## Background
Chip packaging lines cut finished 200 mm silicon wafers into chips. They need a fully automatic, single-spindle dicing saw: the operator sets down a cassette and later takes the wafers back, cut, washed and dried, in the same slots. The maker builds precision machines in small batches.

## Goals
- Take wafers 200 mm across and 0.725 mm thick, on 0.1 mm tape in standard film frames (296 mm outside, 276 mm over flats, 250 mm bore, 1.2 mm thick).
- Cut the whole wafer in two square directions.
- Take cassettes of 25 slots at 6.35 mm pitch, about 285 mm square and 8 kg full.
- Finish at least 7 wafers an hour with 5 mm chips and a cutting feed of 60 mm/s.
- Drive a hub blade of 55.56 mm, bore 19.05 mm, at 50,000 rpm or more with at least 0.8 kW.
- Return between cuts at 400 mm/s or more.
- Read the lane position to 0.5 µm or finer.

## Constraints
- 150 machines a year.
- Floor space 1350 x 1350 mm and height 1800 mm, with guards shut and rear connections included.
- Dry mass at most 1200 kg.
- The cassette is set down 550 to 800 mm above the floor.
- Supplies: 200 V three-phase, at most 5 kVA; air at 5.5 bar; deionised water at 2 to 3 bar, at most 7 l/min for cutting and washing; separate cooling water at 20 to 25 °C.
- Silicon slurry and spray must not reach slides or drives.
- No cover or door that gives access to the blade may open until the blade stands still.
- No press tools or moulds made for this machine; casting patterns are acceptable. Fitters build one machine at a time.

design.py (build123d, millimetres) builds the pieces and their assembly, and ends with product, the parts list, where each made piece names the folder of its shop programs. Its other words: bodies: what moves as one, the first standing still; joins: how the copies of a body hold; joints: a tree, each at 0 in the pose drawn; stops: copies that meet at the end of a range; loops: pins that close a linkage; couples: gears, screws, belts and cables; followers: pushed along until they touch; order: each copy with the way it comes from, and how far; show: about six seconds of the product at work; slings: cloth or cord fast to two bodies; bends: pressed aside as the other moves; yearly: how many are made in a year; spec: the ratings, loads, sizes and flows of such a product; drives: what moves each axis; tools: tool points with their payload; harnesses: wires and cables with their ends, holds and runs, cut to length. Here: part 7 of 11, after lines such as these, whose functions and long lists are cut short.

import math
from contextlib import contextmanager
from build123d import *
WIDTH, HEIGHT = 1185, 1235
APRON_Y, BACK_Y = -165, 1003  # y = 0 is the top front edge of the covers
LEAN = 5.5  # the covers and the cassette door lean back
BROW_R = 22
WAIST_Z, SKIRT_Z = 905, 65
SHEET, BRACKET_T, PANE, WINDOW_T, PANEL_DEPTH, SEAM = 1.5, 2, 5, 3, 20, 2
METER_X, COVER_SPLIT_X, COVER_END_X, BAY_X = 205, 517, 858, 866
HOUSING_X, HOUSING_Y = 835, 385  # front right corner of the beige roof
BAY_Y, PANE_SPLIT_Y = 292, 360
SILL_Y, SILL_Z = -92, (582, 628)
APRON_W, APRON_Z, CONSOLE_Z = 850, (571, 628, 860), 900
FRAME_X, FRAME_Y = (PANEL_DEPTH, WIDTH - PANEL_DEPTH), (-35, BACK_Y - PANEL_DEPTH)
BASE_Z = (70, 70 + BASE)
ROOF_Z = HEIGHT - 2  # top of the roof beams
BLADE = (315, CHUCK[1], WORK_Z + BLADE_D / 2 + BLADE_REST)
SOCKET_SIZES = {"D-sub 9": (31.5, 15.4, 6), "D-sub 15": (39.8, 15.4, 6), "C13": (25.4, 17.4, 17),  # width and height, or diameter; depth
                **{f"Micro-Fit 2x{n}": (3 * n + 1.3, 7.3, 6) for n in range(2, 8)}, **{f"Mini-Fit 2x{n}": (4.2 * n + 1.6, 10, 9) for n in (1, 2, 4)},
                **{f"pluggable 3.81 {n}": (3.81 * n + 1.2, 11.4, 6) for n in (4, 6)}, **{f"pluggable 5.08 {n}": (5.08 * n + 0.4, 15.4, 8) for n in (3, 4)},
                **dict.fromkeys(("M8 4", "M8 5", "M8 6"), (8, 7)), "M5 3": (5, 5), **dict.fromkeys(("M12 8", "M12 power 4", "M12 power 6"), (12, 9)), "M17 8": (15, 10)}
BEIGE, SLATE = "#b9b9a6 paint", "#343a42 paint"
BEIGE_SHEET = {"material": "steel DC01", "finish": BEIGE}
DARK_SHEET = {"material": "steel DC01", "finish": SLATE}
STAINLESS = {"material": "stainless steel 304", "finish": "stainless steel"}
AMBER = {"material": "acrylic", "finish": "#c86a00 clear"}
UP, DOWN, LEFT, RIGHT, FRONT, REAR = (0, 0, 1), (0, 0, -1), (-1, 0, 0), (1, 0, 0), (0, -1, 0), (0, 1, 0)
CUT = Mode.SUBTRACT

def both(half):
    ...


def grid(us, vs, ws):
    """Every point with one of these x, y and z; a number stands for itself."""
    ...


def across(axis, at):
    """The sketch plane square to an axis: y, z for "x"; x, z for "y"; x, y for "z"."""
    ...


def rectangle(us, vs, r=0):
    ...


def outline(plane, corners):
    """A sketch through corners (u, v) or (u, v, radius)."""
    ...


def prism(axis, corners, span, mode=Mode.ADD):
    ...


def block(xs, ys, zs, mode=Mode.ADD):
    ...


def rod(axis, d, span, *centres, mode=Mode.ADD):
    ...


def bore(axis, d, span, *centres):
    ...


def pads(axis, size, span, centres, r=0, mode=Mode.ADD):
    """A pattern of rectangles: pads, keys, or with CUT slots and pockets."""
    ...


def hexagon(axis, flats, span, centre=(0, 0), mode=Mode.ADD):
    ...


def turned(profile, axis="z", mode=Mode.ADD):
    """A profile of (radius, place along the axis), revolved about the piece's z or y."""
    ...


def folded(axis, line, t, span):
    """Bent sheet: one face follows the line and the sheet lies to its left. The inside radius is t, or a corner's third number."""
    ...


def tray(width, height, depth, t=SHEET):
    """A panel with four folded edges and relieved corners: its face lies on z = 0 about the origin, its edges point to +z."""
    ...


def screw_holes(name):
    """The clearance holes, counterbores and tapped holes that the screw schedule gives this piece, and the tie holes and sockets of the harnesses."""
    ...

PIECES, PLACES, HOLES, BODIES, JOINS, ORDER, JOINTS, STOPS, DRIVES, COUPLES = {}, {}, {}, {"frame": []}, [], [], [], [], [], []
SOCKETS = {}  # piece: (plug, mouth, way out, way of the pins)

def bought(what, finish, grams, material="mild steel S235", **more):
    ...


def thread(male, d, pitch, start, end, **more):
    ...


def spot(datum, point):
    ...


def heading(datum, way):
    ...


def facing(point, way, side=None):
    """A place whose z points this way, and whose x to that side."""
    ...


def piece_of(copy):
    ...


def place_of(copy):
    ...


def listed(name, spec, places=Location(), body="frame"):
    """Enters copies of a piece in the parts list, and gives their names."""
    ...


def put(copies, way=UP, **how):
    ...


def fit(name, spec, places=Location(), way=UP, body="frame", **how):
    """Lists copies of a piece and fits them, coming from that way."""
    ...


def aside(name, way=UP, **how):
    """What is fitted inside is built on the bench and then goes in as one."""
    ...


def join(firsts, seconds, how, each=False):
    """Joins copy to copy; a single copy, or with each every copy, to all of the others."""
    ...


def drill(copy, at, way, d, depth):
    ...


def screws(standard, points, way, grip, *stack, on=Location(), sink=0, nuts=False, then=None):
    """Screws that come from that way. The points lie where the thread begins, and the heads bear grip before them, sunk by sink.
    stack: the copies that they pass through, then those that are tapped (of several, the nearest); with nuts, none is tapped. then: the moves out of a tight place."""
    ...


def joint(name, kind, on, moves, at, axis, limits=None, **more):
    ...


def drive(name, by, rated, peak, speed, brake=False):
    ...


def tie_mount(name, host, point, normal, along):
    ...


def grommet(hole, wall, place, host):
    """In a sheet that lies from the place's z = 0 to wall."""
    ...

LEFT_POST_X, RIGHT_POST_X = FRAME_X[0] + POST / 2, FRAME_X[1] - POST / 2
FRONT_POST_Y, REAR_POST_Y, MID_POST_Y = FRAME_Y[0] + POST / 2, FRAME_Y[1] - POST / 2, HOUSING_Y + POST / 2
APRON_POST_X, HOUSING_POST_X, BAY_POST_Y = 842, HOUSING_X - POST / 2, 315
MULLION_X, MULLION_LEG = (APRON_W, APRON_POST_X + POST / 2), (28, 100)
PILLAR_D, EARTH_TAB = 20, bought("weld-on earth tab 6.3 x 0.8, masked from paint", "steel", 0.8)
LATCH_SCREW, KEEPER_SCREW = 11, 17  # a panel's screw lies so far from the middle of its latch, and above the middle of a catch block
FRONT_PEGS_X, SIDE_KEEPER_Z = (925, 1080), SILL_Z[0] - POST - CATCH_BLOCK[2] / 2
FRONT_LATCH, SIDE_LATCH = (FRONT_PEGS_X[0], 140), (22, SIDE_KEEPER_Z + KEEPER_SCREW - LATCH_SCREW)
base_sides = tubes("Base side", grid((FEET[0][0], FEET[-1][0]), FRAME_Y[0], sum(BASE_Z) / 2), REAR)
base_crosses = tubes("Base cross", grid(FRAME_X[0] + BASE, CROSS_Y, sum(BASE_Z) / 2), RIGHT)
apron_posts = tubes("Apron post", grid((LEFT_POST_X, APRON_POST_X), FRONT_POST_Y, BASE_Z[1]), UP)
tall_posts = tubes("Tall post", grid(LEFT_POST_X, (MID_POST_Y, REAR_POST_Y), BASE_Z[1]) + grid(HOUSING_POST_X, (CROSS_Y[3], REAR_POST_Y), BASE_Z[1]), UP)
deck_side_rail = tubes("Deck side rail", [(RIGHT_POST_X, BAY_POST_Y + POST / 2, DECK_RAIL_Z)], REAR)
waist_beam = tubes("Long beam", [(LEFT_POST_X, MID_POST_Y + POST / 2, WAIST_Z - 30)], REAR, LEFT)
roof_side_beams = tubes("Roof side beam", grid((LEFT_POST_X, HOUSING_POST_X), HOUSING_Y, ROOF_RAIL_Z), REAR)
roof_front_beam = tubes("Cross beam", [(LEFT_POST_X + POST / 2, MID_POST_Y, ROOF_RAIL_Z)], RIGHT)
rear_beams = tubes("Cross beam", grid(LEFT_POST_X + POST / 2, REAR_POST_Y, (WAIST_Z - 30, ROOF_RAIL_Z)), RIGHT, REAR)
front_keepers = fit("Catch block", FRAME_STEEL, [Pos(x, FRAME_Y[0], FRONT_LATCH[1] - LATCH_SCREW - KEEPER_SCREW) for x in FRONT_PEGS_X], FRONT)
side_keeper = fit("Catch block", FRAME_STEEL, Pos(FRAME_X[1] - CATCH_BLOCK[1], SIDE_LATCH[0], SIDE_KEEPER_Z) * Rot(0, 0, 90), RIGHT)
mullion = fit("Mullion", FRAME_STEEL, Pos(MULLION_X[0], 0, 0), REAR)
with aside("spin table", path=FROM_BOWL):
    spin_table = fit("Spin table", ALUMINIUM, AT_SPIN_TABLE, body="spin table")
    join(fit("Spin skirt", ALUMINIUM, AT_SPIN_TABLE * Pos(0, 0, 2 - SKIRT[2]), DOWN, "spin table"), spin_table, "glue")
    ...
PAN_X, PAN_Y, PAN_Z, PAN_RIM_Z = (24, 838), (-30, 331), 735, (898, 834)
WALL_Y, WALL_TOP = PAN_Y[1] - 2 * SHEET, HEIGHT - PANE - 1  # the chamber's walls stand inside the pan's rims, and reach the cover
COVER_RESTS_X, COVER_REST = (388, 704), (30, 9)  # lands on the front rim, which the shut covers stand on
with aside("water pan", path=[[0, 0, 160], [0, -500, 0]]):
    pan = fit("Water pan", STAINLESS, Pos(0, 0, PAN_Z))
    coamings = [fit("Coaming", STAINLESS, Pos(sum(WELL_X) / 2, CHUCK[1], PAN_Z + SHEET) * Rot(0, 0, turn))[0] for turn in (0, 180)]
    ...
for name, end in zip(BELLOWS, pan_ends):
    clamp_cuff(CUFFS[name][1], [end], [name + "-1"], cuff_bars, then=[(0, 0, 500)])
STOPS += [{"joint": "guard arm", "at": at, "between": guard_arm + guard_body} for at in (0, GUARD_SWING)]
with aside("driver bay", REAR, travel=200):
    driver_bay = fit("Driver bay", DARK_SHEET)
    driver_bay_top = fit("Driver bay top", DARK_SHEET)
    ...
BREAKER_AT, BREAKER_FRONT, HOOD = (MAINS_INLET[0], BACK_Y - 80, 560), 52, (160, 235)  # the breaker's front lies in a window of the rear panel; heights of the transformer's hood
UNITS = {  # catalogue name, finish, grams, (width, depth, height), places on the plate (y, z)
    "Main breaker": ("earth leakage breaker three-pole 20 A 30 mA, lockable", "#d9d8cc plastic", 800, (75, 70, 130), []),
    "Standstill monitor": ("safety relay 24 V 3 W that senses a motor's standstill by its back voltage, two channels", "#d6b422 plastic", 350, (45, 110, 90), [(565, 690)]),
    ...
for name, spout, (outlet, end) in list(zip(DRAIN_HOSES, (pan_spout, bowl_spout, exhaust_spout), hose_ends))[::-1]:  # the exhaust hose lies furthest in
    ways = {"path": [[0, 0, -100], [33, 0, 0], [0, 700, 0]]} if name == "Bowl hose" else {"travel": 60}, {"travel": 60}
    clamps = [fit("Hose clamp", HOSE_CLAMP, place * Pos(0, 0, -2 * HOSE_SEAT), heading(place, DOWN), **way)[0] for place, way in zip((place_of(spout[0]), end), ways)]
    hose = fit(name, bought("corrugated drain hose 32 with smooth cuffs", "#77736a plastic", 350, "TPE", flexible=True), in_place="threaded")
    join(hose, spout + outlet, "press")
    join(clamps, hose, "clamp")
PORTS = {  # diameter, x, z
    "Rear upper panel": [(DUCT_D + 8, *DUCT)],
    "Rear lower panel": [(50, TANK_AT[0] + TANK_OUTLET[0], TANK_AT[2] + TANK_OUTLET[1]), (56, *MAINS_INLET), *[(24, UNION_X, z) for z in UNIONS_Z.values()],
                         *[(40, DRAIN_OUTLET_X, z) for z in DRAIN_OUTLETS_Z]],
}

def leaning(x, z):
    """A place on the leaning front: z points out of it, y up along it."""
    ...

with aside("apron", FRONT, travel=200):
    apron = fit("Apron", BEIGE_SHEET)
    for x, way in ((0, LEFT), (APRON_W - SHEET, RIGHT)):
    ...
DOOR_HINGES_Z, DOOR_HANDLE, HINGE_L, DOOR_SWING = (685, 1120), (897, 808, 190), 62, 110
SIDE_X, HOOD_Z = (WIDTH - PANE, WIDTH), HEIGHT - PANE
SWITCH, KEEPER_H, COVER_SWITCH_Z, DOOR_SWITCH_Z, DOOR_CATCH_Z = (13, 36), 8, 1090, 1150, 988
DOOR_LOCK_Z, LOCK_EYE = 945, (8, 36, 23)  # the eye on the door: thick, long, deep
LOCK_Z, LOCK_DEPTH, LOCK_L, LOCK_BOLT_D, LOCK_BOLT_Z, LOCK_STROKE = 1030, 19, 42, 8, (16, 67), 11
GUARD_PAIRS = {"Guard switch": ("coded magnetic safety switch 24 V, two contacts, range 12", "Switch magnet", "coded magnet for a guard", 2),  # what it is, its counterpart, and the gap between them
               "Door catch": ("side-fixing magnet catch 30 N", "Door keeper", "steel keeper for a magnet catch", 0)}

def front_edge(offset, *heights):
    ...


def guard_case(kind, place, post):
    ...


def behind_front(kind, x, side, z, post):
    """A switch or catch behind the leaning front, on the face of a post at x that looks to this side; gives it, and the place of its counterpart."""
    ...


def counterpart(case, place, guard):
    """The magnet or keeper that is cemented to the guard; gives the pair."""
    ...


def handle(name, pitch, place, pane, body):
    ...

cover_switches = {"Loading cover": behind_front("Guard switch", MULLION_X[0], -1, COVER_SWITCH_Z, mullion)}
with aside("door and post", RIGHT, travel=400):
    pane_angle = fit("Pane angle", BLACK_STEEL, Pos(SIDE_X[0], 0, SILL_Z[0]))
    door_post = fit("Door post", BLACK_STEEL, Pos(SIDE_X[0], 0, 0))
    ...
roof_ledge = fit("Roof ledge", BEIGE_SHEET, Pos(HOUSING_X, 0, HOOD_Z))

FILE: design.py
joint("door", "hinge", "frame", "door", spot(hinge_places[0], (0, 0, 0)), heading(hinge_places[0], REAR), (0, DOOR_SWING), holds_by=door_catch, after={"door lock": LOCK_STROKE})
STOPS += [{"joint": "door", "at": 0, "between": door_catch}, {"joint": "door", "at": DOOR_SWING, "between": hinge_strip + hinge_pins[:1]}]
AT_HOOD_FOOT = Pos(SIDE_X[0], 890, WAIST_Z)
hood_foot = fit("Corner bracket", STAINLESS, AT_HOOD_FOOT * Rot(180, 0, 0))
screws("ISO4762 M4x8", grid(-24, both(18), 0), UP, BRACKET_T, hood_foot, driver_bay_top, on=AT_HOOD_FOOT)
with aside("rear hood"):
    rear_side_pane = fit("Rear side pane", AMBER, Pos(SIDE_X[0], 0, 0))
    back_pane = fit("Back pane", AMBER, Pos(0, BACK_Y, 0), REAR)
    rear_roof_pane = fit("Rear roof pane", AMBER, Pos(0, 0, HOOD_Z))
    join(back_pane + rear_roof_pane * 2, rear_side_pane * 2 + back_pane, "glue")
screws("ISO7380 M4x10", grid(HOUSING_X + 25, (430, 690, 950), HOOD_Z), UP, PANE, rear_roof_pane, roof_ledge)
screws("ISO7380 M4x10", grid(0, both(18), 13), RIGHT, PANE, rear_side_pane, hood_foot, on=AT_HOOD_FOOT)


# ================================================================ roof, meter housing, lift covers and monitor
METER_Y, METER_T, METER_WINDOW, KNOB_Z, METERS_X = 430, 2, ((24, 120), (1130, 1213)), 1115, range(36, 109, 24)
METER_GROMMET, METER_PORTS = (METER_X - METER_T, BLADE[1], 1195), grid(0, (14, 88), -20)  # water in, water out
WYE_PORTS = both(5.5)
LINER_DEPTH, LINER_Z, LINER_BACK = 9, (PAN_RIM_Z[0] - 8, KNOB_Z - 27, KNOB_Z - 50), WALL_Y - 2.5  # splash liner: behind the front; its foot, and its roof in front and behind
COVER_Z, HINGE_RISE, COVER_SWING, COVER_PAD_Y, COVER_SEAL_T = 906, 4, 70, 145, 11
COVERS = {"Cutting cover": ((METER_X + SEAM, COVER_SPLIT_X - 1), 388, "#403c3c plastic"), "Loading cover": ((COVER_SPLIT_X + 1, COVER_END_X - SEAM), 704, "#22282e plastic")}  # span, handle, tint
RIB_H, RIBS_X = 30, {name: (span[0] + 60, min(span[1], MULLION_X[0] - SEAM) - 60) for name, (span, *_) in COVERS.items()}
HINGE_SCREWS = (both(20), 17)  # along the pin, and away from it
LOCKS = {"Cutting cover": "cutting lock", "Loading cover": "loading lock", "Cassette door": "door lock"}
MONITOR, MONITOR_W, SCREEN, ROOF_GROMMET = (625, 645, 1465), 360, (304, 228), (661, 860)


def make_roof():
    with BuildPart() as roof:
        prism("z", [(METER_X + 1, HOUSING_Y), (HOUSING_X, HOUSING_Y), (HOUSING_X, BACK_Y), (0, BACK_Y), (0, METER_Y + 1), (METER_X + 1, METER_Y + 1)], (0, HEIGHT - ROOF_Z))
        screw_holes("Roof")
    return roof.part


def make_meter_housing():
    with BuildPart() as housing:
        folded("x", [(METER_Y, HEIGHT), (0, HEIGHT, BROW_R - METER_T), *front_edge(0, COVER_Z)], METER_T, (METER_T, METER_X - METER_T))
        with Locations(leaning(sum(METER_WINDOW[0]) / 2, sum(METER_WINDOW[1]) / 2)):
            Box(*(b - a for a, b in METER_WINDOW), 10, mode=CUT)
        with Locations(*[leaning(x, KNOB_Z) for x in METERS_X]):
            Cylinder(5.2, 10, mode=CUT)
        screw_holes("Meter housing")
    return housing.part


def make_meter_cheek(name, back):
    """The right one is cut away under the splash liner, out of the blade's spray"""
    sole = [(back, COVER_Z)] if "left" in name else [*front_edge(45, COVER_Z), (*front_edge(60, LINER_Z[1] - 18)[0], 20), (back, LINER_Z[2] - 15)]
    with BuildPart() as cheek:
        prism("x", [(back, HEIGHT), (0, HEIGHT, BROW_R), *front_edge(0, COVER_Z), *sole], (0, METER_T))
        screw_holes(name)
    return cheek.part


def make_splash_liner():
    """Front and roof of the cutting chamber's left end: it keeps the spray off the painted housing and the meters, and drips inside the pan"""
    foot, brow, eaves = LINER_Z
    with BuildPart() as liner:
        folded("x", [(LINER_BACK, eaves - 15), (LINER_BACK, eaves), *front_edge(LINER_DEPTH, brow, foot)], SHEET, (PAN_X[0] + SHEET + 0.5, METER_X - METER_T))
    return liner.part


def make_flow_meter():
    """About its needle valve's neck, which passes through the housing."""
    with BuildPart() as meter:
        block(both(11.9), (-14, 100), (-24, -METER_T))
        rod("z", 10, (-METER_T, 8))
        pads("z", (10, 24), (-31, -24), [(0, 45)], 1)  # its switch, which the float's magnet holds shut above the least flow
        bore("y", 8, (8, 94), (0, -12))
        bore("z", 8, (-24, -14), *METER_PORTS)
    return meter.part


def make_branch_union():
    """Its stem points to -z and plugs into a flow meter; both tubes leave toward +z."""
    with BuildPart() as union:
        rod("z", 8.04, (-9, 0))
        pads("z", (22, 11), (0, 20), [(0, 0)], 5)
        bore("z", 5, (-9, 6))
        pads("z", (15, 4), (3, 8), [(0, 0)], mode=CUT)
        bore("z", 6, (7, 20), *grid(WYE_PORTS, 0, 0))
    return union.part


def make_meter_knob():
    """Knob and panel nut are drawn as one"""
    with BuildPart() as knob:
        hexagon("z", 16, (0, 4))
        turned([(0, 4), (7, 4), (7, 9), (8.5, 9), (8.5, 20, 2), (0, 20)])
        bore("z", 10, (0, 8.5))
    return knob.part


def make_cover_seal():
    """Soft EPDM foam, which the covers' edges squeeze by 30%; the pan's two lands stand in its notches."""
    with BuildPart() as seal:
        block((0, APRON_W), (FRAME_Y[0], FRAME_Y[0] + 9), (0, COVER_SEAL_T))
        pads("z", [size + 1 for size in COVER_REST], (0, COVER_SEAL_T), grid(COVER_RESTS_X, PAN_Y[0] + COVER_REST[1] / 2, 0), mode=CUT)
    return seal.part


def make_lift_cover(name):
    with BuildPart() as cover:
        folded("x", [(HOUSING_Y - SEAM, HEIGHT), (0, HEIGHT, BROW_R - PANE), *front_edge(0, COVER_Z)], PANE, COVERS[name][0])
        screw_holes(name)
    return cover.part


def make_cover_rib():
    """Two are cemented under each cover: they carry the handle's push to the hinges, and the guard lock's bolt goes through the eye of one."""
    wall, top, foot = PANE / math.cos(math.radians(LEAN)), HEIGHT - PANE, LOCK_Z - 18
    (brow,), (knee,) = front_edge(wall, top), front_edge(wall + RIB_H, top - RIB_H)
    with BuildPart() as rib:
        prism("x", [(HOUSING_Y - 5, top), (*brow, BROW_R - PANE), *front_edge(wall, foot), *front_edge(wall + RIB_H, foot), (*knee, 20), (HOUSING_Y - 5, top - RIB_H)], both(PANE / 2))
        bore("x", LOCK_BOLT_D + 0.6, both(PANE), spot(leaning(0, LOCK_Z), (0, 0, -LOCK_DEPTH))[1:])
    return rib.part


def make_guard_lock():
    """Its spring shoots the bolt; the solenoid draws it only when the spindle stands still. It is screwed on by either end."""
    with BuildPart() as lock:
        pads("z", (22, 56), (0, LOCK_L), [(0, 0)], 4)
        bore("z", LOCK_BOLT_D + 0.06, (LOCK_BOLT_Z[0] - LOCK_STROKE, LOCK_L))
        screw_holes("Guard lock")
    return lock.part


def make_lock_bolt():
    r, (root, tip) = LOCK_BOLT_D / 2, LOCK_BOLT_Z
    with BuildPart() as bolt:
        turned([(0, root), (r, root), (r, tip - 3), (r - 1.5, tip), (0, tip)])
    return bolt.part

def guard_lock(name, x, side, post, z=LOCK_Z, through=0):
    """On the face of a post at x that looks to this side. The bolt points away from the post, or through one so thick; gives the bolt, and its move out of the guard's way."""
    seat, what = leaning(x, z) * Pos(0, 0, -LOCK_DEPTH) * Rot(0, 90 * side, 0), "solenoid guard lock 24 V 6 W IP67, locked by its spring, with bolt contacts"
    place, way_out = seat * Pos(0, 0, LOCK_L) * Rot(0, 180, 0) if through else seat, [(0, 60, 0), (0, 0, 400)]
    if through:
        drill(post[0], seat.position, heading(seat, DOWN), LOCK_BOLT_D + 0.5, through)
    case = listed("Guard lock", bought(what, "#b3202a plastic", 110, "PA6-GF30"), place)
    bolt = listed("Lock bolt", bought(what, "stainless steel", 20, "stainless steel 304"), place, name)
    drive(name, put(case + bolt, path=[heading(seat, (0, 0, 20 + through)), *way_out]), 12, 12, 100)
    screws("ISO4762 M4x50", grid(0, both(22), 0), UP, LOCK_L, case, post, on=seat, then=way_out)
    joint(name, "slide", "frame", name, spot(place, (0, 0, LOCK_L - 12)), heading(place, DOWN), (0, LOCK_STROKE))
    return {bolt[0]: list(heading(place, (0, 0, -LOCK_STROKE)))}


def make_torque_hinge(name, fixed):
    """Along x about its pin; the fixed leaf points to +y."""
    side = 1 if fixed else -1
    with BuildPart() as leaf:
        prism("z", rectangle(both(30), sorted((4.5 * side, 26 * side)), 1), (-HINGE_RISE, 2 - HINGE_RISE))
        for span in ((-30, -15.2), (15.2, 30)) if fixed else (both(15),):
            rod("x", 2 * HINGE_RISE - 0.2, span)
            block(span, (2 * side, 6 * side), (-HINGE_RISE, 2 - HINGE_RISE))
        if fixed:  # the lugs that stop the open cover
            with Locations(*[Pos(x, 0, 0) * Rot(-COVER_SWING, 0, 0) for x in both(27.5)]):
                block(both(2.5), (-8, 0), (2 - HINGE_RISE, 1))
        else:  # tapped bosses
            for x in HINGE_SCREWS[0]:
                rod("z", 7, (2 - HINGE_RISE, 4 - HINGE_RISE), (x, -HINGE_SCREWS[1]))
        rod("x", 4 if fixed else 4.06, both(30), mode=Mode.ADD if fixed else CUT)
        screw_holes(name)
    return leaf.part


def make_lap_strip():
    """Runs along the seam between the two covers' tops."""
    with BuildPart() as strip:
        prism("z", rectangle((-18, 0), (40, HOUSING_Y - 35), 2), (0, 3))
    return strip.part


def make_cover_pad():
    with BuildPart() as pad:
        prism("z", rectangle(both(25), both(20), 3), (0, 3))
    return pad.part


def make_monitor():
    """About the middle of its screen."""
    half, stand = MONITOR_W / 2, monitor_stand()
    with BuildPart() as monitor:
        with BuildSketch(Plane.XZ):
            with BuildLine():
                ThreePointArc((-half, 134), (0, 152), (half, 134))
                Line((half, 134), (half, -150))
                ThreePointArc((half, -150), (0, -161), (-half, -150))
                Line((-half, -150), (-half, 134))
            make_face()
            fillet(vertices(), 10)
        extrude(amount=-26)
        fillet(monitor.faces().sort_by(Axis.Y)[0].edges(), 5)
        loft([outline(across("y", y), rectangle(both(w), both(h), 20)) for y, w, h in ((26, 160, 122), (56, 125, 95))])
        block(both(SCREEN[0] / 2 + 1), (0, 5), both(SCREEN[1] / 2 + 1), CUT)
        with BuildSketch(Plane.XZ):  # the crease under the screen
            with BuildLine():
                ThreePointArc((-152, -131), (0, -141), (152, -131))
                ThreePointArc((152, -131), (0, -143.5), (-152, -131))
            make_face()
        extrude(amount=-1.5, mode=CUT)
        rod("y", 12, (-2, 2), *grid((-27, -9, 9, 27), -142, 0))
        bore("y", 3, (0, 1), *grid((50, 62), -149, 0))  # pilot lamps
        pads("y", (14, 2), (0, 2), [(0, 138)], 0.9, CUT)  # microphone
        pads("y", (3, 40), (54, 56), grid(range(-90, 91, 12), 62, 0), mode=CUT)  # vents
        add(stand)
        screw_holes("Monitor")
    return monitor.part


def make_monitor_screen():
    with BuildPart() as screen:
        block(both(SCREEN[0] / 2), (3, 5), both(SCREEN[1] / 2))
    return screen.part


def monitor_stand():
    floor = HEIGHT - MONITOR[2]
    with BuildPart() as stand:
        prism("z", rectangle(both(115), (-40, 190), 50), (floor, floor + 22))
        fillet(stand.edges().group_by(Axis.Z)[-1], 9)
        prism("x", [(35, floor + 22), (120, floor + 22), (90, -90, 40), (64, -60), (64, 30), (56, 30), (56, -130, 30)], both(55))
    return stand.part


roof = fit("Roof", BEIGE_SHEET, Pos(0, 0, ROOF_Z))
screws("ISO7380 M4x10", grid((LEFT_POST_X, HOUSING_POST_X), (660, 950), ROOF_Z), UP, HEIGHT - ROOF_Z, roof, roof_side_beams)
grommet(32, HEIGHT - ROOF_Z, Pos(*ROOF_GROMMET, ROOF_Z), roof)  # the monitor's cables
join(fit("Cover seal", {"material": "foam", "finish": "black rubber"}, Pos(0, 0, CONSOLE_Z - SHEET), travel=400), console_bar, "glue")
FLOW_METER = "float flow meter 0.3 to 3 l/min with needle valve and low-flow reed switch"
with aside("meter housing", travel=350):
    meter_housing = fit("Meter housing", DARK_SHEET)
    meter_cheeks = fit("Meter left cheek", DARK_SHEET, Location(), LEFT) + fit("Meter right cheek", {**STAINLESS, "finish": SLATE}, Pos(METER_X - METER_T, 0, 0), RIGHT)
    join(meter_cheeks, meter_housing, "weld")
    join(fit("Splash liner", STAINLESS, way=REAR, travel=460), meter_cheeks[1:], "weld")
    grommet(32, METER_T, facing(METER_GROMMET, RIGHT), meter_cheeks[1:])
    cover_switches["Cutting cover"] = behind_front("Guard switch", METER_X, 1, COVER_SWITCH_Z, meter_cheeks[1:])
    tie_mount("meter housing", meter_housing, (140, BLADE[1], HEIGHT - METER_T), DOWN, RIGHT)
    meter_places = [leaning(x, KNOB_Z) for x in METERS_X]
    for place in meter_places:
        fit("Flow meter", bought(FLOW_METER, "clear", 73, "acrylic", threads=[thread(True, 10, 1, (0, 0, 0), (0, 0, 8))]), place, heading(place, DOWN), travel=450)
    fit("Meter knob", bought("needle valve knob with panel nut M10 x 1", "black plastic", 5, "PA6", threads=[thread(False, 10, 1, (0, 0, 0), (0, 0, 8.5))]), meter_places, heading(meter_places[0], UP))
    at_branch = meter_places[2] * Pos(*METER_PORTS[1]) * Pos(0, 0, -4) * Rot(0, 180, 0)  # the third meter feeds both blade coolers
    join(fit("Branch union", bought("plug-in Y union, stem 8, for two tubes 6", "white plastic", 5, "PBT-GF30"), at_branch, heading(at_branch, UP), travel=12), ["Flow meter-3"], "press")
screws("ISO7380 M4x10", grid((90, 180), MID_POST_Y, ROOF_Z), UP, METER_T, meter_housing, roof_front_beam)
lock_bolts = {name: guard_lock(LOCKS[name], *at) for name, at in zip(COVERS, ((METER_X, 1, meter_cheeks[1:]), (MULLION_X[0], -1, mullion)))}
guard_lock(LOCKS["Cassette door"], MULLION_X[0], -1, mullion, DOOR_LOCK_Z, MULLION_X[1] - MULLION_X[0])
TORQUE_HINGE = bought("torque hinge 60, 3 N m, stop at 70 degrees", "blackened steel", 30, "stainless steel 304")  # two hold a cover's 5 N m at any angle
for name, (span, handle_x, tint) in COVERS.items():
    body = name.lower()
    places = [Pos(x, HOUSING_Y, HEIGHT + HINGE_RISE) for x in (span[0] + 60, min(span[1], HOUSING_X - 15) - 60)]
    with aside(body, path=[[0, 0, 60], [0, -100, 300]], aside=lock_bolts[name]):
        cover = fit(name, {"material": "PC ESD", "finish": tint}, body=body)
        join(fit("Cover rib", {"material": "PC ESD", "finish": "#22282e plastic"}, [Pos(x, 0, 0) for x in RIBS_X[name]], REAR, body, travel=450), cover, "glue")
        handle("Cover handle", 120, leaning(handle_x, 974), cover, body)
        counterpart(*cover_switches[name], cover)
        leaves = listed("Hinge roof leaf", TORQUE_HINGE, places), listed("Hinge cover leaf", TORQUE_HINGE, places, body)
        for place, *pair in zip(places, *leaves):
            put(pair)
            screws("ISO4762 M4x8", grid(HINGE_SCREWS[0], -HINGE_SCREWS[1], -HINGE_RISE), DOWN, PANE, cover, pair[1:], on=place)
        join(fit("Cover pad", {"material": "rubber EPDM", "finish": "black rubber"}, Pos(span[0] + 50, COVER_PAD_Y, HEIGHT), UP, body), cover, "glue")
        if name == "Cutting cover":
            join(fit("Lap strip", {"material": "rubber EPDM", "finish": "black rubber"}, Pos(span[1], 0, HEIGHT), UP, body), cover, "glue")
    for place, leaf in zip(places, leaves[0]):
        screws("ISO4762 M4x16", grid(*HINGE_SCREWS, ROOF_Z - HEIGHT - HINGE_RISE), UP, 4, [leaf], roof, roof_front_beam, on=place)
    joint(body, "hinge", "frame", body, spot(places[0], (0, 0, 0)), LEFT, (0, COVER_SWING), holds_by=[leaves[0][0], leaves[1][0]], after={LOCKS[name]: LOCK_STROKE})
    STOPS += [{"joint": body, "at": 0, "between": cover + pan}, {"joint": body, "at": COVER_SWING, "between": [leaves[1][0], leaves[0][0]]}]
LCD = "15 inch LCD monitor 100 V 30 W on its stand"
monitor = listed("Monitor", bought(LCD, "#b9b388 plastic", 4200, "ABS"), Pos(*MONITOR))
put(monitor + listed("Monitor screen", bought(LCD, "#191c1f plastic", 300, "glass"), Pos(*MONITOR)))
join(monitor, roof, "rests")


# ================================================================ lift-off panels: each stands on two pegs and is locked by a screw in its latch; the driver door has a magnet catch and an interlock
LOW, HIGH, PEG_Z, PEG_D = (SKIRT_Z, WAIST_Z - SEAM), (WAIST_Z, ROOF_Z - 1), sum(BASE_Z) / 2, 8
PANELS = {  # outward way, outer face, span along the face, heights, latch
    "Front panel": (FRONT, SILL_Y, (BAY_X, WIDTH), (SKIRT_Z, SILL_Z[0] - SEAM), FRONT_LATCH),
    "Right front panel": (RIGHT, WIDTH, (SILL_Y + PANEL_DEPTH + SEAM, BAY_Y - 2), (SKIRT_Z, SILL_Z[0] - SEAM), SIDE_LATCH),
    "Right rear panel": (RIGHT, WIDTH, (BAY_Y + 8, BACK_Y), LOW, (385, 812)),
    "Driver door": (REAR, BACK_Y, (HOUSING_X + SEAM, FRAME_X[1] - SEAM), LOW, (1100, 820)),
    "Rear lower panel": (REAR, BACK_Y, (0, HOUSING_X), LOW, (490, 864)),
    "Rear upper panel": (REAR, BACK_Y, (0, HOUSING_X), HIGH, (490, 1202)),
    "Left front panel": (LEFT, 0, (FRAME_Y[0] + SEAM, MID_POST_Y - 1), (SKIRT_Z, CONSOLE_Z - SEAM), (FRONT_POST_Y + 4, 590)),
    "Left rear panel": (LEFT, 0, (MID_POST_Y + 1, FRAME_Y[1] - SEAM), LOW, (760, 864)),
    "Left upper panel": (LEFT, 0, (HOUSING_Y, FRAME_Y[1] - SEAM), HIGH, (660, 1200)),
}
MESH = (16, 9)  # pitch of the diamonds
EARTH_TABS = {"Right rear panel": (640, 160), "Driver door": (880, 160), "Rear lower panel": (780, 145)}  # the panels that mains wiring runs behind
PANEL_EARTHS = {}
PANEL_SWITCHES = {"Right rear panel": 770, "Driver door": 990}  # the two panels over the drives are interlocked as well


def on_panel(name, along, z, depth=0):
    """A place on a panel's face, or so far behind it: z points inward, y up."""
    way, face = PANELS[name][:2]
    point = Vector((face, along, z) if way[0] else (along, face, z)) - Vector(way) * depth
    return facing(point, -Vector(way), Vector(way).cross(Vector(UP)))


def panel_place(name):
    return on_panel(name, *(sum(span) / 2 for span in PANELS[name][2:4]))


def make_panel(name):
    _, _, span, heights, latch = PANELS[name]

    def flat(along, z):
        return spot(panel_place(name).inverse(), on_panel(name, along, z).position)[:2]

    mesh = [(MESH[0] * (i + j % 2 / 2), MESH[1] * j / 2) for i in range(-10, 10) for j in range(-15, 16)]
    vents = {"Driver door": [flat(1000 + u, 330 + v) for u, v in mesh if math.hypot(u, v) < 62],
             "Rear lower panel": [flat(660 + u, 190 + v) for u, v in mesh if abs(u) < 130 and abs(v) < 25]}.get(name)
    with BuildPart() as panel:
        tray(span[1] - span[0], heights[1] - heights[0], PANEL_DEPTH)
        pads("z", (18, 36), (0, SHEET), [flat(*latch)], mode=CUT)
        for d, *centre in PORTS.get(name, ()):
            bore("z", d, (0, SHEET), flat(*centre))
        if name == "Rear lower panel":  # the main breaker is worked and padlocked from outside
            pads("z", (UNITS["Main breaker"][3][0] + 2, BREAKER_FRONT + 2), (0, SHEET), [flat(*BREAKER_AT[::2])], 2, CUT)
        if vents:
            with BuildSketch():
                with Locations(*vents):
                    Polygon((-6, 0), (0, -3.2), (6, 0), (0, 3.2))
            extrude(amount=SHEET, mode=CUT)
    return panel.part


def make_panel_peg(length):
    with BuildPart() as peg:
        turned([(0, 0), (14, 0), (14, 1.5), (PEG_D / 2, 1.5), (PEG_D / 2, length - 4), (PEG_D / 2 - 2, length), (0, length)])
    return peg.part


def make_panel_latch():
    """Its boss stands on the frame, so the screw can't dish the panel."""
    with BuildPart() as latch:
        prism("z", rectangle(both(11), both(20), 2), (-1, 0))
        prism("y", [(-8.9, 0), (8.9, 0), (8.9, SHEET), (9.5, SHEET), (8.9, 6), (8.9, 10), (-8.9, 10), (-8.9, 6), (-9.5, SHEET), (-8.9, SHEET)], both(17.9))
        block(both(7.9), both(16.9), (-1, 9), CUT)
        block(both(6), (-4, 14), (0, 9))  # grip
        rod("z", 11, (10, PANEL_DEPTH), (0, -LATCH_SCREW))
        screw_holes("Panel latch")
    return latch.part


def make_earth_tab():
    """Its lead pulls off when the panel is taken away."""
    with BuildPart() as tab:
        folded("x", [(-10, 0), (0.4, 0), (0.4, 10)], 0.8, both(6.3 / 2))  # flat tab 6.3 x 0.8
        prism("z", rectangle(both(8), (-18, -2), 2), (0, 0.8))
    return tab.part


def make_magnet_catch():
    with BuildPart() as catch:
        block(both(24), both(7), (0, 3))
        block(both(14), both(7), (3, PANEL_DEPTH - SHEET - 1.5))
        pads("z", (25, 2), (3, PANEL_DEPTH - SHEET), grid(0, both(3.5), 0))  # pole plates
        screw_holes("Magnet catch")
    return catch.part


def lift_off_panel(name, finish, pegs, peg_z, sockets, keeper, turn=180):
    """The latch's screw goes into the keeper; turn puts it at the latch's upper end."""
    way, _, _, _, latch = PANELS[name]
    at_latch = on_panel(name, *latch) * Rot(0, 0, turn)
    if name in PANEL_SWITCHES:
        switch = guard_case("Guard switch", on_panel(name, PANEL_SWITCHES[name], peg_z, PANEL_DEPTH) * Rot(0, 180, 0), sockets)
    with aside(name.lower(), way):
        panel = fit(name, finish, panel_place(name))
        join(fit("Panel peg", bought("weld pin 8 x 30 with head 28", "steel", 18), [on_panel(name, along, peg_z, SHEET) for along in pegs], tuple(-Vector(way))), panel, "weld")
        if name in EARTH_TABS:
            tab = fit("Earth tab", EARTH_TAB, on_panel(name, *EARTH_TABS[name], SHEET), tuple(-Vector(way)))
            join(tab, panel, "weld")
            PANEL_EARTHS[name] = tab[0]
        pull = fit("Panel latch", bought("snap-in flush pull 22 x 40 with a boss for a screw", "#8b8e90 plastic", 6, "PC-ABS"), at_latch, way)
        join(pull, panel, "snap")
        if name in PANEL_SWITCHES:
            counterpart(switch, on_panel(name, PANEL_SWITCHES[name] + SWITCH[0] + GUARD_PAIRS["Guard switch"][3], peg_z, SHEET), panel)
    for along in pegs:
        mouth = on_panel(name, along, peg_z, PANEL_DEPTH).position
        drill(min(sockets, key=lambda c: (place_of(c).position - mouth).length), mouth, -Vector(way), PEG_D + 0.2, 20)
    if keeper:
        screws("ISO4762 M4x16", [(0, -LATCH_SCREW, PANEL_DEPTH)], DOWN, PANEL_DEPTH - 9, pull, keeper, on=at_latch)
    return panel


lift_off_panel("Right front panel", DARK_SHEET, (0, 240), PEG_Z, base_sides, side_keeper)
lift_off_panel("Right rear panel", DARK_SHEET, (450, 830), PEG_Z, base_sides, deck_side_rail, 0)
lift_off_panel("Front panel", DARK_SHEET, FRONT_PEGS_X, PEG_Z, front_keepers, front_keepers, 0)
AT_MAGNET_CATCH = on_panel("Driver door", 910, 872, PANEL_DEPTH) * Rot(180, 0, 0)
magnet_catch = fit("Magnet catch", bought("magnet catch 48 x 14, 60 N", "brass", 25), AT_MAGNET_CATCH, REAR)
screws("ISO7380 M3x6", grid(both(19), 0, 0), UP, 3, magnet_catch, driver_bay_top, on=AT_MAGNET_CATCH)
join(lift_off_panel("Driver door", DARK_SHEET, (900, 1080), PEG_Z, base_crosses, None), magnet_catch, "magnet")
lift_off_panel("Left front panel", BEIGE_SHEET, (0, 240), PEG_Z, base_sides, apron_posts)
lift_off_panel("Left rear panel", BEIGE_SHEET, (450, 830), PEG_Z, base_sides, waist_beam)
lift_off_panel("Left upper panel", BEIGE_SHEET, (MID_POST_Y, REAR_POST_Y), 940, tall_posts, roof_side_beams)
lift_off_panel("Rear lower panel", BEIGE_SHEET, (120, 760), PEG_Z, base_crosses, rear_beams)
lift_off_panel("Rear upper panel", BEIGE_SHEET, (LEFT_POST_X, HOUSING_POST_X), 925, tall_posts, rear_beams)


HARNESSES, WIRING_STEP = [], monitor[0]  # most are laid before the lift-off panels go on
TIE_HOLE, TIE_SPAN, TERMINAL_PITCH, TERMINAL_COUNT = 4.5, 10, 6, 40
CORE_COLOURS = {"signal": "white brown green yellow grey pink blue red black violet orange turquoise", "sensor": "brown blue black white",
                "phases": "brown black grey white violet", "mains": "black white", "direct": "red blue"}
# what it is, its diameter, the colours of its cores
SENSOR_LEAD, SWITCH_LEAD, SENSOR_QUAD = ("3x0.14 robot cable", 3.2, "sensor"), ("2x0.14 robot cable", 3, "sensor"), ("4x0.25 cable", 4.2, "sensor")
CONTROL_PAIR, BRUSH_LEAD, PROBE_LEAD = ("2x0.34 cable", 4, "sensor"), ("2x0.14 screened robot cable", 3.5, "signal"), ("1x0.25 robot cable", 2.2, "signal")
ENCODER_CABLE, SCALE_CABLE = ("6x0.14 screened twisted-pair robot cable", 5, "signal"), ("8x0.08 screened twisted-pair robot cable", 4.3, "signal")
COMMAND_CABLE, SERVO_COMMAND = ("grey 8x0.14 screened twisted-pair cable", 5.2, "signal"), ("grey 12x0.14 screened twisted-pair cable", 6.2, "signal")
SERVO_CABLE, THETA_CABLE, SPINDLE_CABLE = ("4x0.5 screened robot cable", 6.2, "phases"), ("4x0.34 screened robot cable", 5, "phases"), ("6x0.5 screened robot cable", 8, "phases")
STEPPER_CABLE, BRAKE_CABLE, SLIDER_CABLE = ("grey 6x0.34 robot cable", 5.6, "signal"), ("grey 8x0.34 robot cable", 6.2, "signal"), ("7x0.25 screened cable", 5.8, "signal")
SUPPLY_CORD, AMPLIFIER_SUPPLY, DIRECT_PAIR = ("3x0.75 cable", 6, "mains"), ("4x0.75 cable", 6.4, "phases"), ("2x1 cable", 6, "direct")
REED_LEAD, TUBE_BORES = ("3x0.14 robot cable", 2.7, "sensor"), {4: 2.5, 6: 4, 8: 5, 10: 6.5}


def end(copy, by, at, out, row=None, **more):
    """Where a line ends on a copy, in the piece's coordinates; a plug gets its socket there."""
    place = place_of(copy)
    if by in SOCKET_SIZES:
        SOCKETS.setdefault(piece_of(copy), set()).add((by, tuple(at), out, row))
    return {"on": copy, "by": by, "at": list(spot(place, at)), "out": list(heading(place, out)), **({"row": list(heading(place, row))} if row else {}), **more}


def terminals(copy, names, at, out, row, pitch, entry=4):
    """A row of screw terminals, each for one ferrule."""
    place, names = place_of(copy), names.split()
    pins = {name: list(spot(place, Vector(at) + Vector(row) * pitch * (k - (len(names) - 1) / 2))) for k, name in enumerate(names)}
    for point in pins.values():
        drill(copy, point, -Vector(heading(place, out)), entry, 6)
    return end(copy, "ferrule", at, out, row, pins=pins)


def push_in(copy, d, at, out):
    """A port for a tube in a bought unit."""
    fitting = end(copy, "fitting", Vector(at) - Vector(out) * 6, out)
    drill(copy, fitting["at"], fitting["out"], d, 6)
    return fitting
